**Hand-over note: glass roof washing robot**

I visited an integrator of roof-cleaning equipment. They want a radio-controlled robot that drives on the glass of nearly level greenhouse and atrium roofs and washes it. They fit each one to a customer's roof with their own hose, hoist and safety line. They expect to take ten a year. Today people wash these roofs by hand, standing over a drop.

**The roof**
- Slopes up to 5 degrees. There is no gutter or rail to run on.
- Pane clamps stand up to 20 mm above the glass.
- Lanes end at kerbs. The robot must turn on the spot there, and it will sometimes hit a kerb at washing speed.

**The work**
- Wash a strip at least 850 mm wide in one pass, at 0.2 m/s or more. Cross the roof at 0.5 m/s.
- Run two hours on a charge.
- Water comes at 3 bar through a garden hose with the usual click coupling. Use no more than 8 litres a minute. The hose drags with about 50 N.
- It works outdoors in its own spray. Parts that wear must be changeable on the roof with hand tools.

**Handling and safety**
- At most 1300 mm long, 1100 mm wide and 550 mm high, and 75 kg.
- It is hoisted from a single hook. The lifting point must hold 1300 N.
- The safety line has an absorber that tears at 4000 N. Its anchor must hold that in any direction.
- A dead robot is winched in from the front with up to 600 N.
- Emergency stops on the machine and on the transmitter, to ISO 13850. Releasing a stop must not start anything.

**Money**
- They will pay a price that allows us about €9,000 to build each one at this volume.

How it drives, how it washes, and who makes what are open.

The designer's answer:

## What the roof asks of the machine

I budget 60 kg, which is 589 N. Driving straight up 5 degrees takes 50 N for the hose, 51 N for the slope, about 18 N for rolling (3 %) and about 34 N for brush drag: 153 N. Turning on the spot, hitting a kerb and hanging from the hook are harder, and they set most sizes.

## Choosing how to drive, wash and lift

| Choice | Taken | Rejected, and why |
|---|---|---|
| Travel | Four air-filled wheels, steered by side speeds | Steered front wheels: at 35 degrees of lock the radius is 376/tan 35 = 537 mm, so no turn on the spot |
| Drive | One gearmotor a side, chain to the front wheel | Four gearmotors: two more weigh 8.1 kg, against 1.9 kg of chains and sprockets, and cost more |
| Washing | Two counter-rotating disc brushes | One wide roller: it strokes a clamp from one direction only |
| Head lift | Arms and links in a parallelogram | Plain arms: 5.7 degrees of tilt is 51 mm across a 516 mm brush |
| Shell | Folded, riveted sheet | Moulded hood: ten a year cannot carry the mould within €9,000 |

## Turning without stalling

In a turn on the spot the tyres slide sideways. With friction 0.5 on wet glass the resisting moment is 0.5 × 589 × 0.188 = 55 N m. Over the 444 mm track that is 125 N a side, or 18.5 N m at the 148 mm wheel radius. Dry glass at 0.8 asks 29.5 N m.

A stock 150 W worm gearmotor gives 21 N m rated and 35 N m peak. At 37.5 rpm it drives at 0.58 m/s. Rated thrust is 2 × 21/0.148 = 284 N, against the 153 N needed.

The reducer's hollow shaft sits on the rear axle and serves as its inner bearing. A 06B chain drives the front axle. All 35 N m through the 29 mm sprocket radius pulls 1.2 kN; the chain breaks near 9 kN. The 20 mm axles run in sealed flange bearings. The outer ones are screwed down last, where the axles hold them, so folded sheet need not be accurate.

## Brushes that pass the clamps

The brush axes stand 448 mm apart and the bristles reach 258 mm, so the strips overlap by 68 mm and span 964 mm. At 42 N a brush, friction 0.4 and 0.24 m radius, each needs 4.0 N m. A 100 W worm gearmotor gives 4.5 N m at 150 rpm.

The lowest hard part is the brush hub, 28 mm above the glass. At the low end of the lift it sinks 21 mm, so its rim carries a 26 degree ramp whose top is still 22 mm up. The arms then slope at 37.7 degrees. The head rides up as long as ramp, arm and friction angles add to less than 90 degrees, which allows friction of 0.49. A 45 degree bevel would lock at 0.13.

## A head that lifts and floats

The arms are 254 mm long and lift the head 82 mm. Raised, head and arms ask about 40 N m (15 kg at 248 mm, plus the arms). The spring carries about 8 of that. A 1500 N actuator on a 68 mm lever gives 1500 × 0.068 × cos 20 = 96 N m. Its self-locking screw needs no brake.

The lever has a slot as long as the stroke. The head can therefore rise over a clamp, and the actuator can never press it onto the glass. The spring takes 320 × 48/215 = 71 N off the brushes, and a screw under the floor adjusts it. Cable and water tube run inside the arms, out of the bristles' way.

## Meeting a kerb

Each disc stands on three rubber mounts, 50 N/mm together. With 84 N resting on the brushes, wet grip lets the wheels push at 0.5 × 505 = 250 N, and the force is 250 + √(250² + 50,000 × 60 × 0.25²) = 750 N. At 0.58 m/s it is about 1300 N. The arms can hope to take that only when raised to within 12 degrees of level, because it then pushes mostly along them; their stress there must still be worked out. The controller therefore allows full speed only with the head raised.

I estimate 115 N m in the nearer arm. A 25 × 15 × 2 tube on edge has a section modulus of 883 mm³ and sees 130 MPa from bending. A 16 mm square tube of the same wall would see 246 MPa, above the 210 MPa proof stress of 304.

## Hanging, falling and being winched

The hook pulls 63.5 mm behind the lifting post: 1300 × 63.5 = 83 N m. At the post's bolt hole, the weakest section, that gives 171 MPa with the pull included. The tether's swivel eye bolt goes through a thick pad and a channel welded between the inner walls, because the rear wall is only 3 mm sheet. The front eye stands on the water manifold's neck and pulls through the head and arms.

## Power, water and stopping

A 25.6 V, 30 Ah battery holds 768 Wh, which is 2.5 hours at 300 W. The drives' current passes a 50 A fuse on the battery, an isolator and a contactor. Motor leads plug into the control box.

The stop button opens both sides of a self-holding relay that feeds contactor, brakes, lift and valve. The receiver has its own stop contact, which only the transmitter's start key closes. Only the start button pulls the relay in again.

Two stock nozzles pass 3.2 l/min each at 3 bar.

## What each piece is made of

| Pieces | Material | Process and what it asks |
|---|---|---|
| Tub, inner walls, side plates, bridge | 3 mm aluminium 5052-H32 | Laser and bend; tabs and slots locate the welded walls |
| Head base | 4 mm 5052-H32 | Laser and bend |
| Hood, head cover | 2 mm 5052-H32, powder coated | Laser and bend, riveted at the corners |
| Arms and their lugs, levers, post | Stainless 304 | Sawn or laser-cut, welded |
| Axles, spindles, cross shaft | Stainless 304 | Turned; keyways or flats milled |
| Wheel hubs, brush hubs, spindle housings | Aluminium 6061-T6 | Turned; hubs broached |
| Pivot plates, forks, manifold | Aluminium 6061-T6 | Milled from plate |
| Brush discs | PP | Routed |
| Cross shaft's bushes, chain bobbins | Acetal (POM) | Turned |
| Box lid; splash apron | ASA | Vacuum formed; bent hot |

Wheels, gearmotors, actuator, bearings, chains, battery, valve and motor controllers are bought.

## Putting it together and keeping it running

The tub is welded first, then takes the rear-wall fittings, gearmotors, axles and chains. The side plates close round the arms, and the outer bearings follow. The head is built on the bench and pinned on. The control box goes in next and then gets its lid. The hood drops over the chassis, its slots open below to pass the arms.

A brush comes off whole by one end screw. The battery slides out behind a panel held by six screws. A plugged hatch in each side plate reaches the chain tensioner.

The lift's plastic bushes are changed with hood, tow eye, head cover and front wheels off and the spring let slack; the links' rear screws come out where the tyres stand. Pressed in 0.08 mm tight, they would need a workshop, so they are only 0.03 mm tight. That strains a pivot bush's 1 mm wall by 0.25 % and presses 1.2 N/mm² on 197 mm²; with friction 0.2 it goes in at about 50 N, by thumb, once head and links are unpinned. The cross shaft's two bushes take about 70 N each and go in through the side plates. A keeper under two of the pivot plate's screws shuts each in, and the link cheek's screws hold the plate meanwhile. The bush's floor is tapped M5. One of the tow eye's 16 mm screws, run through it, pushes on the shaft and draws the bush 10 mm out; the last 4 mm of grip yield to a pull of about 25 N.

## Check against the brief

| Target | Verdict |
|---|---|
| 850 mm strip | Met: 964 mm |
| 20 mm clamps | Met on the level: 22 mm under the ramp's top at the lowest setting. Missed with the rear wheels on clamps: the hub's front rim, 415 mm ahead of the front axle, can sink 415 × 20/376 = 22 mm more, down to the glass if the bristles give way, so the ramp or the lift's low stop must be higher; riding up to be tested |
| 0.2 and 0.5 m/s | Met at rated motor speed: 0.58 m/s, held to 0.25 m/s for washing |
| Slope, hose drag, turning | Enough torque on paper, though a turn on dry glass needs more than the rated 21 N m; grip to be tested |
| 1300 × 1100 × 550 mm | Met without the feelers: about 1155 (head raised) × 968 × 490 mm; they may add 145 mm to the length and 132 mm to the width |
| 75 kg | Estimated at 60 kg; to be weighed |
| Two hours | 2.5 hours at an assumed 300 W; the shafts take about 165 W, gear and motor losses are to be worked out; power to be tested |
| 8 l/min, click coupling | Met: 6.4 l/min at most at 3 bar; the inlet is the usual 1/2 inch spigot |
| Wear parts changed on the roof | Met on paper: brushes come off by one screw each and wheels by three, and the lift's bushes go in by hand at 50 to 70 N; to be tried |
| Kerb at washing speed | Not met yet: a disc touches the tyre, and dry glass overloads an arm. Mounts and arms must change (see below), then be tested |
| 1300, 4000 and 600 N | The tether's sideways prying, 4000 × 0.034 = 136 N m on welded 5052, is to be worked out first; all to be proof loaded, welds included |
| Spray; ISO 13850 | To be tested and assessed |
| €9,000 | Not costed; folded sheet, stock gearmotors and one motor a side serve it, but parts and hours must be priced before release |

**Weak spots still open**
- Twist and side bending may bring an arm to 190 of its 210 MPa in a kerb hit. On dry glass the wheels push 0.8 × 505 = 404 N, which makes the hit 1000 N and the stress about 250 MPa. The arms need a thicker wall, or the wheels a thrust limit with the head down.
- At 1300 N the mounts would give 26 mm, and the disc has only 25 mm round its hub. The mounts must be stiffer, and the arms sized for the harder push.
- With the head down, a disc reaches the front tyre after about 15 mm, which 750 N already gives. Stiffer mounts must cure this too.
- There is no suspension. A wheel on a clamp shifts load to fewer tyres, so each roof's panes need checking. One tyre can then carry half the weight, at rest 736/2 = 368 N for the 75 kg allowed, and the integrator must have the panes proved for that, with a margin for slope and bumps, before a robot drives on them.
- There is no edge sensor. The operator and the tether are the protection. A feeler at each corner must give way at a kerb yet stop travel short of a drop, at full speed with the head raised and on wet glass too, to be tried at a dummy edge with the tether on.
- The arms' slots in the hood are open and can pinch, so the lift moves only while its switch is held. That does not save a second person's fingers: a rubber gaiter, split so that the hood still lifts off, must close each slot round its arm and link, to be probed with a test finger through the whole lift.
- Pressing the brushes harder than 4.5/(0.4 × 0.24) = 47 N exceeds their motors' rated torque. The spring's screw can go past that, so it needs a stop there, removable to let the spring slack for service.

The model below has no feelers or gaiters yet. Both hold up its release.

design.py (build123d, millimetres) builds the pieces and their assembly, and ends with product, the parts list, where each made piece names the folder of its shop programs. Its other words: bodies: what moves as one, the first standing still; joins: how the copies of a body hold; joints: a tree, each at 0 in the pose drawn; loops: pins that close a linkage; couples: gears, screws, belts and cables; rolls: how it runs on the floor; springs: their two ends; cables: drawn only; order: each copy with the way it comes from, and how far; show: about six seconds of the product at work; slack: loose by nature, but captive; along: threaded on before the wire is fixed; bends: pressed aside as the other moves; yearly: how many are made in a year; spec: the ratings, loads, sizes and flows of such a product; drives: what moves each axis; tools: tool points with their payload. Part 1 of 5:

FILE: design.py
"""Glass roof washing robot: four skid-steered wheels, and two disc brushes on a head that lifts.
x is across (+x the robot's left), -y forward, z up; the origin lies on the glass under the front axle."""
import math
from collections import namedtuple

from build123d import *


def sin(degrees):
    return math.sin(math.radians(degrees))


def cos(degrees):
    return math.cos(math.radians(degrees))


SIDES = (1, -1)  # left, right

# ---- Sheet and screw holes
SKIN, SKIN_R = 2, 2  # covers: thickness, inner bend radius
PLATE, PLATE_R = 3, 4  # chassis: thickness, inner bend radius
LUG = 6  # thickness of lugs, levers and feet
CLEAR = {3: 3.4, 4: 4.5, 5: 5.5, 6: 6.6, 8: 9, 10: 11, 16: 17.5}  # clearance holes
CLINCH = {4: (5.4, 7.9, 2, 0.9), 5: (6.4, 8.7, 2, 0.9), 6: (8.7, 11, 4, 0.9), 10: (14, 17.4, 7.5, 2.2)}  # self-clinching nuts: hole, body, height, shank
RIVET, RIVET_HOLE = 3.2, 3.3
PANEL_HOLE = 22.3  # for stop button and isolator, to IEC 60947-5-1
KEY_TIGHT, BUSH_TIGHT, SEAL_TIGHT = 0.03, 0.03, 0.2  # interference on the width or diameter
BUSH_FREE, SEAT_OVER = 0.14, 0.05  # a bush's bore over its name before it is pushed in, which closes it to 0.11 over; a stock bush's seat is reamed so far over its name that a thumb seats it
CUT_PLAY = 0.2  # of a tab, pilot or shaft in a laser-cut opening
TAB, RIVET_IN = 20, 10.5  # riveted tabs: width, and the rivets' distance from the corner
TRIM_WALL, TRIM_LEG = 1.5, 4  # rubber edge trim

# ---- Wheels
TYRE_D, TYRE_W, TYRE_ROUND = 296, 86, 30
TREAD_BLOCKS = 60
RIM_D, RIM_W, RIM_BEAD, RIM_WALL = 166, 62, 150, 4
RIM_WEB, RIM_RING, RIM_RIBS = 6, 56, 12
WHEEL_X = 222
AXLE_Z = TYRE_D / 2
PITCH, TEETH, LINKS = 9.525, 19, 98  # roller chain 06B-1
WHEELBASE = (LINKS - TEETH) * PITCH / 2
AXLES = (0, WHEELBASE)

# ---- Hood
HOOD_X, HOOD_FRONT, HOOD_REAR = 270, -145, 524
SHOULDER_Z, DECK_Z = 324, 385
DECK_X, DECK_FRONT, DECK_OPENING = 179, -47, 147.5  # the opening passes the lid, so the hood lifts off a shut control box
SKIRT_Z, ARCH_R = 118, 157
FRONT_ARCH, REAR_ARCH = (-10, 145), (52, 190)  # the trims' ends, in degrees from the rear
CUT_Y, CUT_Z = 480, 275  # where the cut rear corner ends, on the arch
WALL_RIVET_Z, HIP_RIVETS = (238, 274, 310), (0.16, 0.5, 0.84)
SLOT_W, SLOT_TOP = 31, 314
LIP_Z, LIP_W, LIP_SLOPE, LIP_HOLE = 208.5, 22, 25, 12
LIP_SCREW_X = (-214, -104, 104, 214)
FLAP_T, FLAP_Y, FLAP_KNEE, FLAP_END = 3, -171.5, 148, (-152, 111)
DECK_SCREW_X, DECK_SCREW_Y = 155, (2, 230, 458)
REAR_PANEL_Y, REAR_SCREW_X, REAR_SCREW_Z = 516, 150, (340, 364)
REAR_EDGE_DROP = SKIN + TRIM_WALL + 1.5  # the rear panel's edges lie so far under the hood's outside, and pass under its trims
STOP_Y, STOP_Z, STOP_DEPTH = 486, 354, 47  # the stop button stands upright in the rear edge of the deck, where a palm strikes it from above; how far it reaches down
STOP_W, STOP_FRONT, STOP_LEG, STOP_SCREW = 80, 452, 27, (25, 336)  # its bracket, and the notch in the rear panel
TONGUE_X, TONGUE_Z, TONGUE_SCREW = 112, 204, (66, 212)  # the rear panel's tongue shuts the battery's door
TAG_W, TAG_T, TAG_RIVET_IN = 90, 1, 6  # two plates riveted to the slope
TYPE_PLATE, NOTICE_PLATE = (38, 98), (3, 35)  # from and to, up the slope

# ---- Lid and lifting post
LID_X, LID_FRONT, LID_REAR, LID_TOP, LID_H = 145, 14, 450, 410, 21
LID_WALL, LID_CORNER, LID_EDGE, LID_DRAFT = 2.6, 7, 4, 3
LID_RIM, LID_RIM_H, LID_RIB, LID_RIB_X = 1.5, 6, 1, (121, 127, 133)  # a bead round its foot, and ribs beside its corners
LID_Y = (LID_FRONT + LID_REAR) / 2
BUTTON_AT, TOGGLE_AT, BUTTON_HOLE, TOGGLE_HOLE = (-102, 86), (-102, 58), 19.2, 6.2
POST_W, POST_D, POST_Y, POST_TOP = 20, 15, -3.5, 446  # solid flat bar: the whole robot hangs on its mitre
JIB_END, NOTCH_W, NOTCH_FRONT = 78, 31, -21
EYE_T, EYE_W, EYE_HOLE, LIFT_EYE_L, LIFT_EYE_Y = 5, 30, 12, 44, 60

# ---- Arms: a parallelogram keeps the head level
ARM_X, ARM_L, ARM_ANGLE = 140, 254, 32
ARM_W, ARM_H, ARM_WALL = 15, 25, 2
ARM_DROP, ARM_ENDS, ARM_WAY_DROP = 26.5, (-22, ARM_L + 2), 31.5  # the tube runs under its pivots and stays open; cable and hose lie on its floor
PIVOT_Y, PIVOT_Z = -84, 333
LINK_T, LINK_H, LINK_EYE = 15, 9, 9.5  # a link under each arm; it takes 3800 N at most, which is 120 MPa
LINK_SPAN, LINK_TILT = 52, 24  # its pins stand square under the arm's at the middle of the lift, so the gap stays between 2 and 3.5 and takes no finger
LINK_BACK, LINK_DROP = LINK_SPAN * sin(LINK_TILT), LINK_SPAN * cos(LINK_TILT)
KNUCKLE_Y, KNUCKLE_Z = PIVOT_Y - ARM_L * cos(ARM_ANGLE), PIVOT_Z - ARM_L * sin(ARM_ANGLE)
LIFT_RANGE = [-5.7, 20]  # from one of the actuator's end switches to the other

# ---- Brush head
COVER_X, COVER_D, COVER_H, COVER_TOP, COVER_WALL = 276, 136, 144, 76, 108
COVER_Y, COVER_Z, COVER_LEAN = -315, 101, 6
COVER_SCREW_Y = (-22.5, 22.5)
COVER_SLOT_W, COVER_SLOT_UP = 28, 28  # the arms' slots run so far up the rear bevel, which leaves a finger room over the arm
WINDOW_W, WINDOW_H, WINDOW_Z = 32, 48, 69
TOW_Z, TOW_EYE_L = 162, 60
BRUSH_X, BRUSH_Y = 224, -316
DISC_D, DISC_T, DISC_TOP = 344, 16, 76
STOCK_OUT, STOCK_IN, STOCK_T, STOCK_SUNK = 332, 232, 10, 6  # the bristle ring's stock, in a groove under the disc
STOCK_PCD, STOCK_SCREWS, STOCK_PLAY = 250, 6, 0.8
INSERT_D, INSERT_L = 5, 8  # M4 brass inserts
CUSHION_D, CUSHION_H, CUSHION_THREAD, CUSHION_PCD = 30, 30, 8, 116  # each disc stands on three rubber mounts, 50 N/mm together: they soften a bump to 750 N at 0.25 m/s and 1300 N at 0.58
DISC_GIVE, DISC_RECESS_D, DISC_WEB = 25, 164, 9  # how far a disc can give way round its hub; the recess for the mounts, and what it leaves
SCREW_SLEEVE = 12  # the hubs' screws clamp through steel sleeves in discs and rims
BRISTLE_ROWS = ((160, 258, 120), (150, 246, 120), (139, 220, 80))  # root radius, tip radius, bundles
BRISTLE_ROOT, BRISTLE_TIP, BRISTLE_SWEEP = 5, 7.6, 4

# ---- Chassis. The tub is no tank: spray that gets in leaves by six drains
TUB_X, TUB_FRONT, TUB_REAR, TUB_NOSE_Z = 165, -92, 480, 210  # its front stays behind the raised bristles
FLOOR_Z, FLANGE, FLANGE_HOLE = 83, 32, 18
INNER_X, INNER_TOP, GUARD_W = 79, 222, 81  # the inner walls part the gearmotors from the chains
WALL_TAB, WALL_TAB_Y = 30, (-40, 180, 400)  # their tabs stand in slots in the floor
AXLE_HOLE, KEY_HOLE, GROMMET_HOLE, DRAIN = 36, 10, 12, 10
BED_X, BED_Y, BED_Z = INNER_X - 0.5, (-60, 36), FLOOR_Z + LUG  # a doubler on the floor, where post, actuator and spring pull
CHANNEL_T, CHANNEL_W, CHANNEL_D = 4, 60, 30  # a channel behind the rear wall leads the tether's pull into the inner walls
PAD_T, PAD_W, PAD_L = 10, 42, 150  # a pad in the channel spreads the eye's prying
HATCH_D, HATCH_AT = 60, (168, 178)  # to the chain's tensioner and joining link
SIDE_WINDOW, SIDE_WINDOW_AT, SIDE_FLANGE_X = (300, 76), (262, 312), 143
CLIP_AT, LOOM_D = (72, 359), {1: 10, -1: 8}  # P-clips for the water tube on the left and the head's cable on the right
BRIDGE_Y, BRIDGE_W, BRIDGE_Z = 4, 76, 308
DOOR_X, EAR_W, EAR_L = 106, 52, 60  # the battery slides out through the rear wall, between two ears that carry the control box
BATTERY_W, BATTERY_L, BATTERY_H = 200, 240, 96
BUFFER_D, BUFFER_H, BUFFER_SQUEEZE = 30, 40, 1.5  # a rubber buffer on the rear panel presses it against the tray's lip with 100 N
BATTERY_REAR = TUB_REAR - BUFFER_H + BUFFER_SQUEEZE
BATTERY_Y = BATTERY_REAR - BATTERY_L / 2
POLE_X, POLE_Z, POLE_BOSS, POLE_STUD = 55, 256, 3, 10  # M8 studs on its rear face, plus on the right
PLUS_STUD, FUSE_W, FUSE_T, PALM_T = 28, 26, 14, 2  # the plus stud is longer: main fuse and two lugs leave 10 of it for the nut
PALM_W, PALM_HOLE, TERMINAL_REACH, BARREL_L, BARRELS = 16, 10.5, 24, 9, {10: (6.8, 4.8), 6: (5.5, 3.6)}  # those lugs; their barrels' outside and bore by the lead's mm2
CAP_D, CAP_H, FUSE_NUT_H, BOOT_WALL = 20, 16, 14, 2  # insulated nuts, and the boot over the fuse
TRAY_Y, STRAP_W, STRAP_PLAY, STRAP_SCREW_X = (BATTERY_REAR - BATTERY_L - SKIN, 414), 100, 0.5, 128
FOOT_W, FOOT_L, FOOT_SCREWS = 28, 70, 50
TETHER_AT, ISOLATOR_AT, FUSE_AT, CHARGE_AT, INLET_AT = (0, 125), (-122, 172), (-30, 182), (30, 182), (130, 238)  # x and z on the rear wall
ISOLATOR_DEPTH, STUD_X = PLATE + 36, 12  # it stays dry under the right chain guard
STUD_Y, STUD_Z = TUB_REAR - ISOLATOR_DEPTH - 4, ISOLATOR_AT[1] + 10  # where the lugs leave it
TETHER_D, TETHER_SHANK, TETHER_WASHER = 16, 45, (17, 30, 3)
HOLDER_D, HOLDER_DEPTH = 16, 42  # the charging fuse's holder
INLET_D, INLET_FLATS, INLET_BORE, INLET_THREAD, INLET_RELIEF = 28, 24, 9, 15, (18, -3, 0)
INLET_NOSE = [(7, 32), (8, 31), (8, 23), (8.5, 19), (8.5, 7), (INLET_D / 2 - 1, 7), (INLET_D / 2, 6)]  # the usual 1/2 inch garden hose spigot: radius, z
INLET_GROOVES = ((12, 26, 29), (13, 15, 19))  # for the O-ring and the coupling's claws: diameter, from, to

# ---- Axles, spindles and hubs
SHAFT_D, COLLAR_D, SHAFT_PLAY = 20, 25, 0.02  # h7 in the flange bearings, hubs and reducers
KEYS = {14: (5, 3, 2.3), 18: (6, 3.5, 2.8), 20: (6, 3.5, 2.8)}  # DIN 6885 A by the shaft: width, depth in the shaft (P9), depth in the hub
KEY_SHORT, KEY_LONG = 20, 32
HUB_X, HUB_L, HUB_D, HUB_FLANGE, HUB_SPIGOT, HUB_PLAY, HUB_PCD, HUB_NOSE_D = 207, 40, 100, 10, 40, 0.2, 80, 34
BRUSH_FLANGE_D, BRUSH_FLANGE_T, BRUSH_CUP = 198, 9, (44, 32, 6)  # the brush hub; its cup for the end screw: outside, bore, floor
RAMP_H, RAMP_ANGLE, RAMP_RIM = 15, 26, 3  # its flange is a dish, which lifts the head over 20 mm glass clamps even from the low end switch
DISH_FLOOR_D, DISH_ANGLE, DISH_DRAIN = 158, 30, 5  # inside that dish
SUNK_HEAD = 18  # countersink for ISO 10642 M8
END_WASHER, END_WASHER_T, END_THREAD = 30, 3, 20
BEARING_BOLTS, BEARING_W, BEARING_EAR, BEARING_FLANGE, BEARING_H, BEARING_GRUB = 90, 60, 11.5, 12, 33.3, 28.5  # UCFL204
BEARING_WASHER = 2
BALL_D, BALL_W, BALL_RING, BALL_Z, BALL_TIGHT = 42, 12, 27, 110, 0.03  # the spindle's bearing 6004, on a k5 seat
SHAFT_CLIP, BORE_CLIP = (19, 1.3, 1.2), (44.5, 1.85, 1.75)  # DIN 471 20 and DIN 472 42: groove, its width, ring
SEAL_D, SEAL_W, SEAL_LAND = 35, 7, 32
HOUSING_D, HOUSING_H, HOUSING_SPIGOT = 76, 40.5, 45  # one turned housing lines up seal, bearing and reducer
COLLAR_X = 146  # the sprocket stops here, 30 from the inner bearing
SPROCKET_L, SPROCKET_HUB, TOOTH_W, ROLLER_D, CHAIN_H = 25, 45, 5.3, 6.35, 8.26
SPROCKET_X = COLLAR_X - SPROCKET_L
PITCH_R = PITCH / 2 / sin(180 / TEETH)
BOBBIN_D, BOBBIN_L, BOBBIN_BORE, BOBBIN_WASHER = 30, 45.4, 16.5, 1.5
BOBBIN_Y, BOBBIN_TRAVEL = 160, 36  # set down on the upper run, it takes up 7 mm of chain
BOBBIN_Z = AXLE_Z + PITCH_R + CHAIN_H / 2 + BOBBIN_D / 2
STEM_D, STEM_L, STEM_BORE, STEM_FOOT, STEM_FOOT_T, STEM_RECESS = 16.2, 50, 8.5, 28, 4, (11.5, 3)  # the recess clears the bolt's square neck
Reducer = namedtuple("Reducer", "centres bore sleeve width pilot pcd thread length foot top flange")
WHEEL_GEAR = Reducer(40, 18, 30, 73, 60, 75, 8, 100, 50, 71.5, 70)  # worm reducer NMRV 040
BRUSH_GEAR = Reducer(30, 14, 25, 58, 55, 65, 11, 80, 40, 57, 55)  # worm reducer NMRV 030
PILOT_H = 2.5  # pilot and hollow shaft stand so far out of both faces
MOTOR_D, WHEEL_MOTOR_L, BRUSH_MOTOR_L, BRAKE_L = 62, 120, 110, 36

# ---- Lift
JOURNAL_D, PIVOT_PLATE_X, PIVOT_PLATE_T = 16, 150, 15
PIVOT_PLATE_HOLES = ((32, 4), (10, -26))
CROSS_COLLAR, LEVER_SEAT, SPRING_SEAT, FLAT = 26, 24, 22, 1.5  # each step of the cross shaft has a flat, which clocks its lever or lug
LUG_R, LUG_TAB, LUG_TAB_HOLE = 16, (6, 1.8), 8.6  # each lug's tab stands in a hole in the tube
ARM_TOES, KNUCKLE_TOES, KNUCKLE_TAB = (-18, 58), (-38,), -16  # along the tube from the lug's hole: how far its foot runs out, and where its tab stands
BOSS_D, BOSS_COLLAR, BOSS_BORE, BOSS_L, KNUCKLE_PIN = 20, 24, 12 + SEAT_OVER, 17.6, 10
THRUST_T, LINK_PIN_L = 2, 50  # the link's rear pin is borne on both sides, by pivot plate and cheek
LINK_X, LINK_GAP = PIVOT_PLATE_X - THRUST_T - LINK_T / 2 - 1.2, LINK_T + THRUST_T + 2.4  # the left link mirrors the right one
CHEEK_H, CHEEK_FOOT, CHEEK_SCREWS = 24, (15, 53), (23, 45)
LEVER, LEVER_HUB, SPRING_ARM = 68, 19, 48
ACTUATOR_X, ACTUATOR_SHUT, ACTUATOR_STROKE, ACTUATOR_EYE = 36, 135, 30, 20
FLOAT = ACTUATOR_STROKE  # the lever's slot lets the head ride up over glass clamps, and the actuator can never press it down
ACTUATOR_OUT = LEVER * sin(LIFT_RANGE[1])
ANCHOR_Z = PIVOT_Z - ACTUATOR_SHUT - ACTUATOR_OUT
CLEVIS_D, CLEVIS_HOLE, CLEVIS_GAP, CLEVIS_HEAD, CLEVIS_HEAD_T, CLEVIS_TIP = 6, 6.4, 21, 10, 2, 3.5
CLIP_GROOVE, CLIP_WIDTH = 5, 0.75  # DIN 6799 5
SPRING_WIRE, SPRING_D = 4, 28  # it pulls 320 N, and leaves 42 N on each brush
STIRRUP_T, STIRRUP_W, STIRRUP_SLOT, STIRRUP_L, STIRRUP_FOOT, STIRRUP_SCREW = 10, 26, 10, 55, 10, 75  # a screw under the floor draws it 19 down, or lets it 29 up, where the spring is slack

# ---- Inside the head
BASE_Z, BASE_T, BASE_X, BASE_W, BASE_FLANGE = 104, 4, 268, 116, 22
BRACKET_SPACER = 3  # lifts the cover's bracket over the reducer's pilot
FORK_GAP, FORK_CHEEK, FORK_D, FORK_FOOT, FORK_SCREWS = 20, 10, 45, 10, 52
FORK_Y = KNUCKLE_Y + LINK_BACK / 2
MANIFOLD_Y, MANIFOLD_T, MANIFOLD_W, MANIFOLD_H, MANIFOLD_NECK = -366, 25, 90, 36, 32
WATER_Z, WATER_BORE, NOZZLE_X, MANIFOLD_SCREW_X = 22, 8, 25, 7
G14, G12 = (13.16, 1.337), (20.96, 1.814)  # pipe threads G1/4 and G1/2: diameter, pitch
TOW_FOOT_W, TOW_FOOT_H, TOW_SCREW_X = 28, 36, 9.5
JUNCTION_AT, JUNCTION_SCREWS = (-76, -342), 30

# ---- Control box
BOX_X, BOX_L, BOX_RIM, MOUNT_H, MOUNT_STUD = 139, 424, 404, 20, 18
BOX_Z = BRIDGE_Z + MOUNT_H
MOUNT_X, MOUNT_Y = 128, (31, 433)
GASKET_T, GASKET_W, LID_POST, BONDED_SEAL = 5, 12, 12, 1
SOCKET_D, POWER_SOCKET_D, PLUG_L, SOCKET_Z = 20, 28, 34, 356
SOCKET_AT = {"left wheel": (104, -1), "right wheel": (-104, -1), "lift": (-62, -1), "head": (-98, 1), "stop": (-60, 1), "valve": (104, 1), "power": (64, 1)}  # x, and front or rear wall
PANEL_Y, PANEL_W, PANEL_L, PANEL_SPACER, STANDOFF = 266, 236, 252, 5, 8
PANEL_Z = BOX_Z + SKIN + PANEL_SPACER + PLATE
MODULE_FOOT = 3
CONTROLLER, FUSE_BLOCK, CONTACTOR, RECEIVER = (100, 80, 26, 4), (96, 44, 30, 5), (64, 44, 42, 2), (56, 30, 16, 2)  # length, width, height, terminals in a row
CONTROLLER_AT, FUSE_BLOCK_AT, CONTACTOR_AT, RECEIVER_AT = ((68, 208), (68, 316)), (-26, 298), (-45, 362), (-102, 302)
BOARD_AT, BOARD_L, BOARD_W, BOARD_T, BOARD_HOLE_IN = (-50, 208), 120, 100, 1.6, 4.5
BOARD_Z = PANEL_Z - PLATE + STANDOFF
BOARD_PLUGS = {"lid": (-42, -43), "hall": (-20, -43), "brakes": (16, -43), "lift": (36, -43), "receiver": (-54, 8), "wheels": (54, -14), "brushes": (54, 10),
               "radio stop": (54, 31), "contactor": (-38, 43), "supply": (-14, 43), "stop": (16, 43), "valve": (36, 43)}  # where the leads plug in


# ================================================================ Helpers
X, Y, Z = Vector(1, 0, 0), Vector(0, 1, 0), Vector(0, 0, 1)
UP, DOWN = (Align.CENTER, Align.CENTER, Align.MIN), (Align.CENTER, Align.CENTER, Align.MAX)
CUT = Mode.SUBTRACT


def at(x, y, z, axis=Z, across=None):
    """A place whose z points along axis."""
    return Plane((x, y, z), x_dir=across, z_dir=axis).location


def sunk(places, depth):
    """The same places, further down their own z."""
    return [p * Pos(0, 0, -depth) for p in places]


def behind(places, depth):
    """The places on the far side of a wall that is so thick, facing the other way."""
    return [p * Rot(180, 0, 0) for p in sunk(places, depth)]


def on_side(places, side):
    return [p for p in places if p.position.X * side > 0]


def drill(places, d, depth, point=False):
    """Holes down the z of each place; a blind one ends in the drill's point."""
    with Locations(*places):
        Cylinder(d / 2, depth, align=DOWN, mode=CUT)
    if point:
        with Locations(*sunk(places, depth)):
            Cone(0, d / 2, 0.3 * d, align=DOWN, mode=CUT)


def rod(place, d, length, mode=Mode.ADD):
    """A cylinder that stands on a place."""
    with Locations(place):
        Cylinder(d / 2, length, align=UP, mode=mode)


def block(x0, x1, y0, y1, z0, z1, mode=Mode.ADD):
    with Locations(((x0 + x1) / 2, (y0 + y1) / 2, (z0 + z1) / 2)):
        Box(x1 - x0, y1 - y0, z1 - z0, mode=mode)


def hexagon(flats, z0, z1, mode=Mode.ADD):
    with BuildSketch(Plane.XY.offset(z0), mode=Mode.PRIVATE) as section:
        RegularPolygon(flats / 2, 6, major_radius=False)
    extrude(section.sketch, z1 - z0, mode=mode)


def hull(*circles):
    """The outline that a band takes round circles (x, y, radius), given anticlockwise."""
    touches = []
    for (x0, y0, r0), (x1, y1, r1) in zip(circles, circles[1:] + circles[:1]):
        out = Vector(x1 - x0, y1 - y0).normalized().rotate(Axis.Z, -math.degrees(math.acos((r0 - r1) / math.hypot(x1 - x0, y1 - y0))))
        touches.append((Vector(x0, y0) + out * r0, Vector(x1, y1) + out * r1))
    return Face(Wire([edge for (a, b), (c, _) in zip(touches, touches[1:] + touches[:1]) for edge in (Edge.make_line(a, b), Edge.make_tangent_arc(b, b - a, c))]))


def rounded(corners):
    """An outline through corners (x, y, radius)."""
    with BuildSketch() as profile:
        Polygon(*[c[:2] for c in corners], align=None)
        for x, y, r in corners:
            if r:
                fillet(profile.vertices().sort_by_distance((x, y, 0))[0], r)
    return profile.face()


def tapped(places, d, depth, core, core_depth):
    """Blind tapped holes: the thread, and the tap drill that runs on under it."""
    drill(places, d, depth)
    drill(places, core, core_depth, point=True)


def folded(t, r, *outlines):
    """A bent sheet, t thick, from the outlines of its faces as they would meet in sharp corners. The first runs anticlockwise
    as seen from outside, with the metal behind it. Each further one shares an edge with an earlier one, and is bent from it at the inner radius r (one, or one a bend)."""
    def sides(face):
        return list(zip(face, face[1:] + face[:1]))

    def normal(face):
        return sum((a.cross(b) for a, b in sides(face)), Vector()).normalized()

    def set_back(face, origin, inward):
        kept = []
        for a, b in sides(face):
            u, v = (a - origin).dot(inward), (b - origin).dot(inward)
            kept += [a] * (u > -1e-6) + ([a + (b - a) * (u / (u - v))] if u * v < -1e-6 else [])
        return kept

    faces = [[Vector(p) for p in outline] for outline in outlines]
    flats, bends = [faces[0]], []
    for k, radius in enumerate(r if isinstance(r, tuple) else [r] * (len(faces) - 1), 1):
        j, a, b, c, d = next((j, a, b, c, d) for j in range(k) for a, b in sides(faces[j]) for c, d in sides(faces[k])
                             if all((p - a).cross((b - a).normalized()).length < 1e-4 for p in (c, d)) and ((c + d) / 2 - a).dot((c + d) / 2 - b) < 0)
        along = (b - a).normalized()
        if (d - c).dot(along) > 0:
            faces[k].reverse()
        old, new = normal(faces[j]), normal(faces[k])
        angle, convex = old.get_angle(new), along.cross(new).dot(old) < 0
        back = (radius + t * convex) * sin(angle / 2) / cos(angle / 2)
        start, end = a + old.cross(along) * back, a + along.cross(new) * back
        flats[j] = set_back(flats[j], start, old.cross(along))
        flats.append(set_back(faces[k], end, along.cross(new)))
        bends.append((j, k, start, end, along, old, angle if convex else -angle, start + old * (-radius - t if convex else radius)))
    solids = [Solid.extrude(Face(Wire.make_polygon(flat)), normal(flat) * -t) for flat in flats]
    for j, k, start, end, along, old, angle, centre in bends:
        spans = [[(p - o).dot(along) for p in flats[i] if (p - o).cross(along).length < 1e-4] for i, o in ((j, start), (k, end))]
        a, b = start + along * max(map(min, spans)), start + along * min(map(max, spans))
        solids.append(Solid.revolve(Face(Wire.make_polygon([a, b, b - old * t, a - old * t])), abs(angle), Axis(centre, along * math.copysign(1, angle))))
    return solids[0].fuse(*solids[1:]).clean()


def strips(x0, x1, *corners):
    """The faces of a section that runs from x0 to x1, through corners (y, z)."""
    return [[(x0, *a), (x1, *a), (x1, *b), (x0, *b)] for a, b in zip(corners, corners[1:])]


def tab_on(a, b, way, width, gap=0):
    """A flange on the edge from a to b, which stops gap short of both ends."""
    a, b = Vector(a), Vector(b)
    a, b = a + (b - a).normalized() * gap, b - (b - a).normalized() * gap
    return [a, b, b + way * width, a + way * width]


def turned(*corners):
    """Half a section, through corners (radius, z)."""
    return Face(Wire.make_polygon([(r, 0, z) for r, z in corners]))


# ================================================================ Hood
SLOPE_WAY = Vector(0, DECK_FRONT - HOOD_FRONT, DECK_Z - SHOULDER_Z).normalized()
SLOPE_NORMAL = X.cross(SLOPE_WAY)
HIP_SHIFT = Y * (SKIN / SLOPE_WAY.Z)  # the hip tab lies one sheet under the slope
LIP = Plane((0, HOOD_FRONT, LIP_Z), x_dir=X, z_dir=(0, -sin(LIP_SLOPE), cos(LIP_SLOPE)))


def hip(side):
    """The hip's lower and upper end, and the way across it into the slope."""
    low, high = Vector(side * HOOD_X, HOOD_FRONT, SHOULDER_Z), Vector(side * DECK_X, DECK_FRONT, DECK_Z)
    return low, high, SLOPE_NORMAL.cross(high - low).normalized() * side


HOOD_RIVETS = [at(s * (HOOD_X - RIVET_IN), HOOD_FRONT, z, -Y) for s in SIDES for z in WALL_RIVET_Z] + [
    at(*(low + (high - low) * f + across * (RIVET_IN + SKIN)), SLOPE_NORMAL) for low, high, across in map(hip, SIDES) for f in HIP_RIVETS]
DECK_SCREWS = [at(s * DECK_SCREW_X, y, DECK_Z) for s in SIDES for y in DECK_SCREW_Y]
LIP_HOLES = [LIP.location * Pos(x, -LIP_HOLE, 0) for x in LIP_SCREW_X]
REAR_SCREWS = [at(s * REAR_SCREW_X, REAR_PANEL_Y, z, Y) for s in SIDES for z in REAR_SCREW_Z]
TONGUE_SCREWS = [at(s * TONGUE_SCREW[0], TUB_REAR + SKIN, TONGUE_SCREW[1], Y) for s in SIDES]
STOP_PLACE = at(0, STOP_Y, STOP_Z, Z, X)
STOP_SCREWS = [at(s * STOP_SCREW[0], REAR_PANEL_Y, STOP_SCREW[1], Y) for s in SIDES]
BUFFER_SEAT = at(0, TUB_REAR, POLE_Z, -Y, X)
SLOPE = at(0, HOOD_FRONT, SHOULDER_Z, SLOPE_NORMAL, X)
TAG_RIVETS = [Pos(s * (TAG_W / 2 - TAG_RIVET_IN), y, TAG_T) for s in SIDES for y in (NOTICE_PLATE[0] + TAG_RIVET_IN, TYPE_PLATE[0] + TAG_RIVET_IN, TYPE_PLATE[1] - TAG_RIVET_IN)]


def make_left_side_panel():
    low, high, across = hip(1)
    front, leg = HOOD_FRONT + SKIN, WALL_RIVET_Z[0] - 9
    side = [(HOOD_X, y, z) for y, z in ((front, SKIRT_Z), (CUT_Y, SKIRT_Z), (CUT_Y, CUT_Z), (HOOD_REAR, SHOULDER_Z - 2), (HOOD_REAR, SHOULDER_Z), (front, SHOULDER_Z))]
    shoulder = [low + HIP_SHIFT, (HOOD_X, HOOD_REAR, SHOULDER_Z), (DECK_X, HOOD_REAR, DECK_Z), high + HIP_SHIFT]
    deck = tab_on((DECK_X, DECK_FRONT + 0.5, DECK_Z), (DECK_X, HOOD_REAR, DECK_Z), -X, DECK_X - DECK_OPENING)
    wall_tab = tab_on((HOOD_X, front, leg), (HOOD_X, front, SHOULDER_Z - 6), -X, TAB)
    hip_tab = tab_on(low + HIP_SHIFT, high + HIP_SHIFT, across, TAB, gap=16)
    with BuildPart() as panel:
        add(folded(SKIN, SKIN_R, side, shoulder, deck, wall_tab, hip_tab))
        with BuildSketch(Plane.YZ.offset(HOOD_X)):  # wheel arches
            with Locations(*[(y, AXLE_Z) for y in AXLES]):
                Circle(ARCH_R)
            with Locations((HOOD_FRONT, leg)):
                Rectangle(60, leg, align=(Align.CENTER, Align.MAX))
        extrude(amount=-SKIN, mode=CUT)
        drill(on_side(HOOD_RIVETS, 1), RIVET_HOLE, 3 * SKIN)
        drill(on_side(DECK_SCREWS, 1), CLEAR[6], SKIN)
    return panel.part


def make_right_side_panel():
    with BuildPart() as panel:
        add(mirror(make_left_side_panel(), Plane.YZ, mode=Mode.PRIVATE))
    return panel.part


def make_front_panel():
    wall, = strips(-HOOD_X, HOOD_X, (HOOD_FRONT, LIP_Z), (HOOD_FRONT, SHOULDER_Z))
    slope = [*hip(1)[:2], *hip(-1)[1::-1]]
    tongue, = strips(0.5 - DECK_OPENING, DECK_OPENING - 0.5, (DECK_FRONT, DECK_Z), (LID_FRONT - 3, DECK_Z))
    lip = tab_on(wall[0], wall[1], -LIP.y_dir, LIP_W)
    with BuildPart() as panel:
        add(folded(SKIN, SKIN_R, wall, slope, tongue, lip))
        with Locations(*[(s * ARM_X, HOOD_FRONT, SLOT_TOP) for s in SIDES]):  # open below, so that the hood drops over the arms
            Box(SLOT_W, 3 * LIP_W, SLOT_TOP, align=DOWN, mode=CUT)
        with Locations((0, NOTCH_FRONT, DECK_Z)):
            Box(NOTCH_W, 60, SKIN, align=(Align.CENTER, Align.MIN, Align.MAX), mode=CUT)
        drill(HOOD_RIVETS, RIVET_HOLE, SKIN)
        drill([SLOPE * p for p in TAG_RIVETS], RIVET_HOLE, TAG_T + SKIN)
        drill(LIP_HOLES, CLINCH[5][0], SKIN)
    return panel.part


def tag(low, high):
    with BuildPart() as plate:
        with BuildSketch():
            with Locations((0, (low + high) / 2)):
                RectangleRounded(TAG_W, high - low, 1.5)
        extrude(amount=TAG_T)
        drill([p for p in TAG_RIVETS if low < p.position.Y < high], RIVET_HOLE, TAG_T)
    return plate.part


def make_type_plate():
    return tag(*TYPE_PLATE)


def make_notice_plate():
    return tag(*NOTICE_PLATE)


def make_rear_panel():
    def edge(z):
        """A point of its sloping edge."""
        run, rise = HOOD_X - DECK_X, DECK_Z - SHOULDER_Z
        return DECK_X + (run * (DECK_Z - z) - REAR_EDGE_DROP * math.hypot(run, rise)) / rise, z

    (knee, _), tab, notch, foot = edge(SHOULDER_Z + 1), DECK_OPENING - 2, STOP_W / 2, (TUB_REAR + SKIN, CUT_Z + 11)
    half = [(notch, STOP_Z), (notch, DECK_Z), (tab, DECK_Z), (tab, DECK_Z - REAR_EDGE_DROP), edge(DECK_Z - REAR_EDGE_DROP), edge(SHOULDER_Z + 1), (knee, SHOULDER_Z - 2)]
    wall = [(x, REAR_PANEL_Y, z) for x, z in half + [(-x, z) for x, z in half[::-1]]]
    decks = [strips(s * notch, s * tab, (REAR_PANEL_Y, DECK_Z), (LID_REAR - 3, DECK_Z))[0] for s in SIDES]
    skirt, = strips(-knee, knee, (REAR_PANEL_Y, SHOULDER_Z - 2), foot)
    tongue, = strips(-TONGUE_X, TONGUE_X, foot, (foot[0], TONGUE_Z))
    with BuildPart() as panel:
        add(folded(SKIN, SKIN_R, wall, *decks, skirt, tongue))
        drill(REAR_SCREWS + TONGUE_SCREWS + STOP_SCREWS, CLEAR[5], SKIN)
        drill([BUFFER_SEAT], CLEAR[8], SKIN)
    return panel.part


def make_stop_bracket():
    """The floor of the rear panel's notch, and the stop button's yellow ground."""
    back = REAR_PANEL_Y - SKIN
    with BuildPart() as bracket:
        add(folded(PLATE, PLATE_R, *strips(-STOP_W / 2, STOP_W / 2, (STOP_FRONT, STOP_Z), (back, STOP_Z), (back, STOP_Z - STOP_LEG))))
        drill([STOP_PLACE], PANEL_HOLE, PLATE)
        drill(sunk(STOP_SCREWS, SKIN), CLINCH[5][0], PLATE)
    return bracket.part


def make_flap():
    """A grey plastic apron, bent hot over a form: down from the lip, and back in under the hood."""
    start = LIP.from_local_coords((0, -2, FLAP_T))
    brow = (FLAP_Y, start.Z - (start.Y - FLAP_Y) * sin(LIP_SLOPE) / cos(LIP_SLOPE))
    with BuildPart() as flap:
        add(folded(FLAP_T, (6, 100), *strips(HOOD_X, -HOOD_X, (start.Y, start.Z), brow, (FLAP_Y, FLAP_KNEE), FLAP_END)))
        drill(sunk(LIP_HOLES, -FLAP_T), CLEAR[5], FLAP_T)
    return flap.part


def make_flap_strip():
    with BuildPart() as strip:
        with BuildSketch():
            RectangleRounded(2 * HOOD_X, LIP_W - 2, 2)
            with Locations(*[(x, 0) for x in LIP_SCREW_X]):
                Circle(CLEAR[5] / 2, mode=CUT)
        extrude(amount=SKIN)
    return strip.part


def trim_section():
    """The edge trim's U: the sheet's edge stands at x = 0, its outer face at y = 0, and the sheet runs toward +x."""
    with BuildSketch() as section:
        with Locations((-TRIM_WALL, TRIM_WALL)):
            RectangleRounded(TRIM_WALL + TRIM_LEG, SKIN + 2 * TRIM_WALL, 0.6, align=(Align.MIN, Align.MAX))
        Rectangle(TRIM_LEG, SKIN, align=(Align.MIN, Align.MAX), mode=CUT)
    return section.face()


def arch_trim(start, end):
    with BuildPart() as trim:
        revolve(Rot(0, 0, start) * Plane.XZ.location * Pos(ARCH_R, 0) * trim_section(), Axis.Z, end - start)
    return trim.part


def make_front_arch_trim():
    return arch_trim(*FRONT_ARCH)


def make_rear_arch_trim():
    return arch_trim(*REAR_ARCH)


def opening_trim(width, height, closed):
    """Edge trim round an opening that runs from y = 0 down to -height; the sheet's outer face is z = 0."""
    def opening(grow):
        return Pos(0, grow) * Rectangle(width + 2 * grow, height + grow * (1 + closed), align=(Align.CENTER, Align.MAX))
    band, sheet = opening(TRIM_LEG) - opening(-TRIM_WALL), opening(TRIM_LEG) - opening(0)
    with BuildPart() as trim:
        extrude(Pos(0, 0, TRIM_WALL) * band, -SKIN - 2 * TRIM_WALL)
        extrude(sheet, -SKIN, mode=CUT)
    return trim.part


def make_slot_trim():
    return opening_trim(SLOT_W, SLOT_TOP - LIP_Z - 7, False)


def make_notch_trim():
    return opening_trim(NOTCH_W, LID_FRONT - 3 - NOTCH_FRONT, False)


def make_window_trim():
    return opening_trim(WINDOW_W, WINDOW_H, True)


def make_left_tail_trim():
    """On the side panel's rear edge, along deck and shoulder."""
    with BuildSketch(Plane.XZ.offset(-HOOD_REAR)) as edge:
        with BuildLine():
            FilletPolyline((DECK_OPENING + 2, DECK_Z), (DECK_X, DECK_Z), (HOOD_X - 3, SHOULDER_Z + 3 * (DECK_Z - SHOULDER_Z) / (HOOD_X - DECK_X)), radius=SKIN + SKIN_R)
            path = wire()
        Circle(1)
    with BuildPart() as trim:
        sweep(Plane((DECK_OPENING + 2, HOOD_REAR, DECK_Z), x_dir=-Y, z_dir=-X).location * trim_section(), Plane.XZ.offset(-HOOD_REAR).location * path)
    return trim.part


def make_right_tail_trim():
    with BuildPart() as trim:
        add(mirror(make_left_tail_trim(), Plane.YZ, mode=Mode.PRIVATE))
    return trim.part


def make_left_corner_trim():
    """On the side panel's cut corner."""
    way = Vector(0, CUT_Y - HOOD_REAR, CUT_Z + 2 - SHOULDER_Z)
    start = Vector(HOOD_X, HOOD_REAR, SHOULDER_Z - 2) + way.normalized() * 4
    with BuildPart() as trim:
        extrude(Plane(start, x_dir=way.cross(X), z_dir=-way).location * trim_section(), way.length - 14, way.normalized())
    return trim.part


def make_right_corner_trim():
    with BuildPart() as trim:
        add(mirror(make_left_corner_trim(), Plane.YZ, mode=Mode.PRIVATE))
    return trim.part


# ================================================================ Lid and lifting post
MOUNTS = [(s * MOUNT_X, y) for s in SIDES for y in MOUNT_Y]
LID_POSTS = MOUNTS + [(s * MOUNT_X, LID_Y) for s in SIDES]
LID_SCREWS = [at(x, y, LID_TOP) for x, y in LID_POSTS]
BUTTON_PLACE, TOGGLE_PLACE = at(*BUTTON_AT, LID_TOP), at(*TOGGLE_AT, LID_TOP)


def lid_form(wall, skirt=0):
    """The lid's outside, or with a wall the room in it, which a skirt carries on downward."""
    foot, r = LID_TOP - LID_H, LID_EDGE - wall
    with BuildPart() as form:
        for grow, high in ((0, LID_H), (LID_RIM, LID_RIM_H)):
            inset = wall - grow - skirt * sin(LID_DRAFT) / cos(LID_DRAFT)
            with BuildSketch(Plane.XY.offset(foot - skirt), mode=Mode.PRIVATE) as plan:
                with Locations((0, LID_Y)):
                    RectangleRounded(2 * (LID_X - inset), LID_REAR - LID_FRONT - 2 * inset, LID_CORNER - inset)
            step = extrude(plan.sketch, high - wall + skirt, taper=LID_DRAFT, mode=Mode.PRIVATE)
            add(step.solid().fillet(r, step.edges().group_by(Axis.Z)[-1]))
        with BuildSketch(Plane.XZ, mode=Mode.PRIVATE) as section:
            with Locations((0, LID_H - LID_EDGE - 3)):
                Circle(r)
            with Locations((0, 1)):
                Rectangle(2 * r, LID_H - LID_EDGE - 4, align=(Align.CENTER, Align.MIN))
            split(bisect_by=Plane.YZ)
        rib = revolve(section.sketch, Axis.Z, mode=Mode.PRIVATE)
        with Locations(*[at(s * x, y + inward * (LID_EDGE - LID_RIB), foot, (0, inward * sin(LID_DRAFT), cos(LID_DRAFT)), X)
                         for y, inward in ((LID_FRONT, 1), (LID_REAR, -1)) for s in SIDES for x in LID_RIB_X]):
            add(rib)
    return form.part


def make_lid():
    with BuildPart() as lid:
        add(lid_form(0))
        add(lid_form(LID_WALL), mode=CUT)
        drill(LID_SCREWS, CLEAR[4], LID_WALL)
        drill([BUTTON_PLACE], BUTTON_HOLE, LID_WALL)
        drill([TOGGLE_PLACE], TOGGLE_HOLE, LID_WALL)
    return lid.part


MITRE = Plane((0, POST_Y, POST_TOP - POST_D / 2), z_dir=(0, 1, 1))
POST_BOLT_PLACE = at(0, POST_Y - POST_D / 2, BRIDGE_Z - FLANGE_HOLE, -Y)


def make_post():
    with BuildPart() as post:
        with BuildSketch(Plane.XY.offset(BED_Z + LUG)):
            with Locations((0, POST_Y)):
                Rectangle(POST_W, POST_D)
        extrude(amount=POST_TOP - FLOOR_Z)
        split(bisect_by=MITRE, keep=Keep.BOTTOM)
        drill([POST_BOLT_PLACE], CLEAR[6], POST_D)
    return post.part


def make_jib():
    with BuildPart() as jib:
        with BuildSketch(Plane.XZ.offset(-JIB_END)):
            with Locations((0, POST_TOP - POST_D / 2)):
                Rectangle(POST_W, POST_D)
        extrude(amount=JIB_END - POST_Y + POST_D)
        split(bisect_by=MITRE, keep=Keep.TOP)
    return jib.part


def eye(length):
    with BuildPart() as plate:
        with BuildSketch():
            Rectangle(EYE_W, length - EYE_W / 2, align=(Align.CENTER, Align.MIN))
            with Locations((0, length - EYE_W / 2)):
                Circle(EYE_W / 2)
                Circle(EYE_HOLE / 2, mode=CUT)
        extrude(amount=EYE_T / 2, both=True)
    return plate.part


def make_lifting_eye():
    return eye(LIFT_EYE_L)


def make_tow_eye():
    return eye(TOW_EYE_L)


# ================================================================ Wheels: the axle is z, the outside +z
HUB_HOLES = [Rot(0, 0, angle) * Pos(HUB_PCD / 2, 0, 0) for angle in (60, 180, 300)]
RIM_SEAT = HUB_X + HUB_FLANGE - WHEEL_X  # where the hub's flange bears


def make_tyre():
    middle, tall = (TYRE_D + RIM_BEAD) / 4 + 1, (TYRE_D - RIM_BEAD) / 2 - 2
    with BuildPart() as tyre:
        with BuildSketch(Plane.XZ):
            with Locations((middle, 0)):
                RectangleRounded(tall, TYRE_W, TYRE_ROUND)
            with Locations((RIM_BEAD / 2, 0)):
                Rectangle(12, RIM_W - 2 * RIM_WALL, align=(Align.MIN, Align.CENTER))  # beads
            with Locations((0, RIM_W - RIM_WALL), (0, RIM_WALL - RIM_W)):
                Rectangle(RIM_D / 2, RIM_W, align=(Align.MIN, Align.CENTER), mode=CUT)  # room for the rim's flanges
            with Locations((middle, 0)):
                RectangleRounded(tall - 14, TYRE_W - 12, TYRE_ROUND - 6, mode=CUT)  # air in the tube
            with Locations(*[(TYRE_D / 2, z) for z in (-8, 8)]):
                Rectangle(6, 3, mode=CUT)  # tread grooves
        revolve(axis=Axis.Z)
        with BuildSketch(Plane.XZ, mode=Mode.PRIVATE) as notch:
            for side in SIDES:
                with Locations((TYRE_D / 2 - TYRE_ROUND, side * (TYRE_W / 2 - TYRE_ROUND))):
                    with PolarLocations(TYRE_ROUND, 1, side * 30):
                        Rectangle(8, 34)
        notches = extrude(notch.sketch, 2, both=True, mode=Mode.PRIVATE)
        with PolarLocations(0, TREAD_BLOCKS):
            add(notches, mode=CUT)
    return tyre.part


VALVE_PLACE = Rot(0, 0, 90 / RIM_RIBS - 90) * Pos((RIM_RING + RIM_BEAD / 2 - RIM_WALL) / 2, 0, RIM_W / 2 - 14)


def make_rim():
    half, bead, boss = RIM_W / 2, RIM_BEAD / 2, HUB_SPIGOT / 2 + 3
    end, well = RIM_SEAT + HUB_L - HUB_FLANGE, half - 14
    with BuildPart() as rim:
        revolve(turned((HUB_SPIGOT / 2, RIM_SEAT), (RIM_RING - 2, RIM_SEAT), (RIM_RING - 2, -well), (bead - RIM_WALL, -well), (bead - RIM_WALL, 2 - half), (bead - 2, -half),
                       (RIM_D / 2 - 1, -half), (RIM_D / 2, 1 - half), (RIM_D / 2, RIM_WALL - half), (bead, RIM_WALL - half), (bead, half - RIM_WALL), (RIM_D / 2, half - RIM_WALL), (RIM_D / 2, half - 1), (RIM_D / 2 - 1, half),
                       (bead - 2, half), (bead - RIM_WALL, half - 2), (bead - RIM_WALL, well), (RIM_RING + 1, well), (RIM_RING + 1, half - 4), (RIM_RING - 2, half - 4), (RIM_RING - 2, RIM_SEAT + RIM_WEB),
                       (boss, RIM_SEAT + RIM_WEB), (boss, half - 2), (END_WASHER / 2 + 0.5, half - 2), (END_WASHER / 2 + 0.5, end + 0.3), (HUB_SPIGOT / 2, end + 0.3)), Axis.Z)
        with BuildSketch(Plane.XY.offset(RIM_SEAT + RIM_WEB)):  # spokes
            with PolarLocations(boss - 1, RIM_RIBS, 180 / RIM_RIBS):
                Rectangle(bead - boss - 2, 2.5, align=(Align.MIN, Align.CENTER))
        extrude(amount=half - 3 - RIM_SEAT - RIM_WEB)
        with BuildSketch(Plane.XY.offset(half - 3)):  # short ribs between them, through to the inner side
            with PolarLocations(RIM_RING, RIM_RIBS):
                Rectangle(bead - RIM_RING - 3, 2.5, align=(Align.MIN, Align.CENTER))
        extrude(amount=6 - RIM_W)
        drill(sunk(HUB_HOLES, -RIM_SEAT - RIM_WEB), SCREW_SLEEVE + 0.2, RIM_WEB)
        drill([VALVE_PLACE], 8, 6)
    return rim.part


def make_tyre_valve():
    with BuildPart() as valve:
        revolve(turned((0, -6), (4, -6), (4, 5), (3, 7), (3, 9), (4.2, 9), (4.2, 18), (3.4, 19), (0, 19)), Axis.Z)
    return valve.part


# ================================================================ Arms: x along the tube, y across it and up, the cross shaft at the origin
ARM_TOP = ARM_H / 2 - ARM_DROP
ARM_TAB_HOLES = [at(x, ARM_TOP, 0, Y) for x in (0, ARM_L + KNUCKLE_TAB)]


def make_arm():
    with BuildPart() as arm:
        with BuildSketch(Plane.YZ.offset(ARM_ENDS[0])):
            with Locations((-ARM_DROP, 0)):
                Rectangle(ARM_H, ARM_W)
                Rectangle(ARM_H - 2 * ARM_WALL, ARM_W - 2 * ARM_WALL, mode=CUT)
        extrude(amount=ARM_ENDS[1] - ARM_ENDS[0])
        drill(ARM_TAB_HOLES, LUG_TAB_HOLE, ARM_WALL)
    return arm.part


def make_level_link():
    """One piece, with its back level with the eyes; underneath it is cut away to clear the flap."""
    with BuildPart() as link:
        with BuildSketch():
            with Locations((ARM_L / 2, LINK_EYE)):
                Rectangle(ARM_L, LINK_H, align=(Align.CENTER, Align.MAX))
            for eye_x, way in ((0, 1), (ARM_L, -1)):
                with Locations((eye_x, 0)):
                    Circle(LINK_EYE)
                    add(Face(Wire.make_polygon([(0, LINK_EYE), (0, -LINK_EYE), (way * 6, -LINK_EYE), (way * 50, LINK_EYE - LINK_H), (way * 50, LINK_EYE)][::way])))
                    Circle(BOSS_BORE / 2, mode=CUT)  # H7
        extrude(amount=LINK_T / 2, both=True)
    return link.part


# ================================================================ Head cover: its lower edge lies on z = 0, and it leans forward on the head
COVER = Location((0, COVER_Y, COVER_Z), (COVER_LEAN, 0, 0))
COVER_SCREWS = [at(s * BRUSH_X, y, COVER_H) for s in SIDES for y in COVER_SCREW_Y]


def cover_section(inset):
    """Corners (y, z) of the cover from the front over the top to the rear, so far inside its outer face."""
    bevel = math.degrees(math.atan2(COVER_H - COVER_WALL, (COVER_D - COVER_TOP) / 2))
    half = [(COVER_D / 2 - inset, 0), (COVER_D / 2 - inset, COVER_WALL - inset * sin(45 - bevel / 2) / cos(45 - bevel / 2)), (COVER_TOP / 2 - inset * sin(bevel / 2) / cos(bevel / 2), COVER_H - inset)]
    return [(-y, z) for y, z in half] + half[::-1]


COVER_FACES = [(Vector(0, *a), Vector(0, *b)) for a, b in zip(cover_section(0), cover_section(0)[1:])]
COVER_RIVETS = [at(*(a + (b - a) * f + X * s * (COVER_X - RIVET_IN)), X.cross(b - a)) for s in SIDES
                for (a, b), shares in zip(COVER_FACES, ((0.14, 0.52, 0.88), (0.5,), (0.2, 0.8), (0.5,), (0.12, 0.48, 0.86))) for f in shares]
WINDOW_PLACE = at(0, -COVER_D / 2, WINDOW_Z + WINDOW_H / 2, -Y, X)

def make_head_cover():
    with BuildPart() as cover:
        add(folded(SKIN, SKIN_R, *strips(-COVER_X, COVER_X, *cover_section(0))))
        with Locations((0, -COVER_D / 2, WINDOW_Z)):
            Box(WINDOW_W, 3 * SKIN, WINDOW_H, mode=CUT)
        top, knee = COVER_FACES[3]
        with Locations(*[(s * ARM_X, COVER_D / 2, 0) for s in SIDES]):  # for the arms
            Box(COVER_SLOT_W, 4 * SKIN, COVER_WALL, align=UP, mode=CUT)
        with Locations(*[at(s * ARM_X, knee.Y, knee.Z, top - knee, X) for s in SIDES]):
            Box(COVER_SLOT_W, 4 * SKIN, COVER_SLOT_UP, align=UP, mode=CUT)
        drill(COVER_RIVETS, RIVET_HOLE, SKIN)
        drill(COVER_SCREWS, CLEAR[6], SKIN)
    return cover.part


def make_cover_end():
    face = [Vector(COVER_X, y, z) for y, z in cover_section(SKIN)[::-1]]
    tabs = [tab_on(a + Z * 4 * (a.Z == 0), b + Z * 4 * (b.Z == 0), -X, TAB, gap=4) for a, b in zip(face, face[1:])]
    with BuildPart() as end:
        add(folded(SKIN, SKIN_R, face, *tabs))
        drill(on_side(COVER_RIVETS, 1), RIVET_HOLE, 3 * SKIN)
    return end.part


def make_cover_trim():
    """On the cover's lower front edge."""
    with BuildPart() as trim:
        extrude(Plane((COVER_X, -COVER_D / 2, 0), x_dir=Z, z_dir=X).location * trim_section(), 2 * COVER_X, -X)
    return trim.part


def make_cover_end_trim():
    with BuildPart() as trim:
        extrude(Plane((COVER_X, 4.2 - COVER_D / 2, 0), x_dir=Z, z_dir=Y).location * trim_section(), COVER_D - 8.4, Y)
    return trim.part


# ================================================================ Brushes: the disc's underside lies on z = 0
STOCK_HOLES = [Rot(0, 0, 360 * k / STOCK_SCREWS) * at(STOCK_PCD / 2, 0, STOCK_SUNK - STOCK_T, -Z) for k in range(STOCK_SCREWS)]
CUSHION_SPOTS = [Rot(0, 0, angle) * Pos(CUSHION_PCD / 2, 0, 0) for angle in (90, 210, 330)]
DISC_HOLE = HUB_NOSE_D + 2 * DISC_GIVE


def make_brush_disc():
    with BuildPart() as disc:
        Cylinder(DISC_D / 2, DISC_T, align=UP)
        with BuildSketch():
            Circle(STOCK_OUT / 2 + STOCK_PLAY)
            Circle(STOCK_IN / 2 - STOCK_PLAY, mode=CUT)
        extrude(amount=STOCK_SUNK, mode=CUT)
        Cylinder(DISC_RECESS_D / 2, DISC_T - DISC_WEB, align=UP, mode=CUT)
        Cylinder(DISC_HOLE / 2, DISC_T, align=UP, mode=CUT)
        drill(sunk(CUSHION_SPOTS, -DISC_T), SCREW_SLEEVE + 0.2, DISC_T)
        drill(sunk(STOCK_HOLES, STOCK_T), INSERT_D, INSERT_L + 0.2)
    return disc.part


def make_bristle_ring():
    bundles = []
    for row, (root, tip, count) in enumerate(BRISTLE_ROWS):
        for k in range(count):
            turn, short = 360 * (k + row / 2) / count, (0, 5, 2, 7, 3)[k % 5]  # cut to staggered lengths, so that the tips feather
            a = Vector(root, 0, -1).rotate(Axis.Z, turn)
            way = Vector(tip, 0, DISC_T - DISC_TOP + BRISTLE_TIP / 2).rotate(Axis.Z, turn + BRISTLE_SWEEP) - a
            bundles.append(Solid.make_cone(BRISTLE_ROOT / 2, BRISTLE_TIP / 2, way.length - short, Plane(a, z_dir=way)))
    with BuildPart() as ring:
        with BuildSketch(Plane.XY.offset(STOCK_SUNK)):
            Circle(STOCK_OUT / 2)
            Circle(STOCK_IN / 2, mode=CUT)
        extrude(amount=-STOCK_T)
        drill(STOCK_HOLES, CLEAR[4], STOCK_T)
        add(bundles, clean=False)
    return ring.part


# ================================================================ Chassis
OUTER_X = TUB_X + PLATE
TRAY_Z = INNER_TOP + SKIN


def through_sides(*spots):
    """Screws through both side plates, at (y, z)."""
    return [at(s * OUTER_X, y, z, X * s) for s in SIDES for y, z in spots]


def on_rear_wall(x, z):
    return at(x, TUB_REAR, z, Y, X)


def bearing_bolts(places):
    return [p * Pos(s * BEARING_BOLTS / 2, 0, 0) for p in places for s in SIDES]


def gear_bolts(gear, places):
    return [p * Pos(a * gear.pcd / 2 * cos(45), b * gear.pcd / 2 * sin(45), 0) for p in places for a in SIDES for b in SIDES]


LOW_SCREW_Z = FLOOR_Z - PLATE + FLANGE_HOLE
PAN_SCREWS = through_sides((-66, LOW_SCREW_Z), (120, LOW_SCREW_Z), (290, LOW_SCREW_Z), (TUB_FRONT + FLANGE_HOLE, 190), (TUB_REAR - FLANGE_HOLE, 130), (TUB_REAR - FLANGE_HOLE, 280))
TRAY_SCREWS = through_sides((TRAY_Y[0] + 22, INNER_TOP + FLANGE_HOLE), (TRAY_Y[1] - 22, INNER_TOP + FLANGE_HOLE))
BRIDGE_SCREWS = through_sides(*[(BRIDGE_Y + BRIDGE_W / 2 + s * 16, BRIDGE_Z - FLANGE_HOLE) for s in SIDES])
PIVOT_SCREWS = through_sides(*[(PIVOT_Y + y, PIVOT_Z + z) for y, z in PIVOT_PLATE_HOLES])
BUSH_WAYS = through_sides((PIVOT_Y, PIVOT_Z))  # the cross shaft's bushes go in and out here
LINK_Y, LINK_Z = PIVOT_Y + LINK_BACK, PIVOT_Z - LINK_DROP
LINK_PINS = through_sides((LINK_Y, LINK_Z))
CHEEK_BOLTS = through_sides(*[(LINK_Y + y, LINK_Z) for y in CHEEK_SCREWS])
CLIP_SCREWS = through_sides(CLIP_AT)
HATCHES = through_sides(HATCH_AT)
STRAP_SCREWS = [at(s * STRAP_SCREW_X, BATTERY_Y, TRAY_Z + SKIN) for s in SIDES]
POST_SCREWS = [at(0, POST_Y + s * FOOT_SCREWS / 2, FLOOR_Z - PLATE, -Z) for s in SIDES]
STIRRUP_SEAT = at(-ACTUATOR_X, PIVOT_Y + SPRING_ARM, FLOOR_Z - PLATE, -Z)
MOUNT_PLACES = [at(x, y, BRIDGE_Z) for x, y in MOUNTS]
GROMMETS = [at(ISOLATOR_AT[0] + s * STUD_X, STUD_Y, INNER_TOP) for s in SIDES]
OUTER_BEARINGS = [at(s * OUTER_X, y, AXLE_Z, X * s, Y) for s in SIDES for y in AXLES]  # their screws go in last, from outside, once they have found the axles
INNER_BEARINGS = [at(s * (INNER_X + PLATE), 0, AXLE_Z, X * s, Y) for s in SIDES]
REDUCER_SEATS = [at(s * (INNER_X + PLATE), WHEELBASE, AXLE_Z, X * s, Y) for s in SIDES]
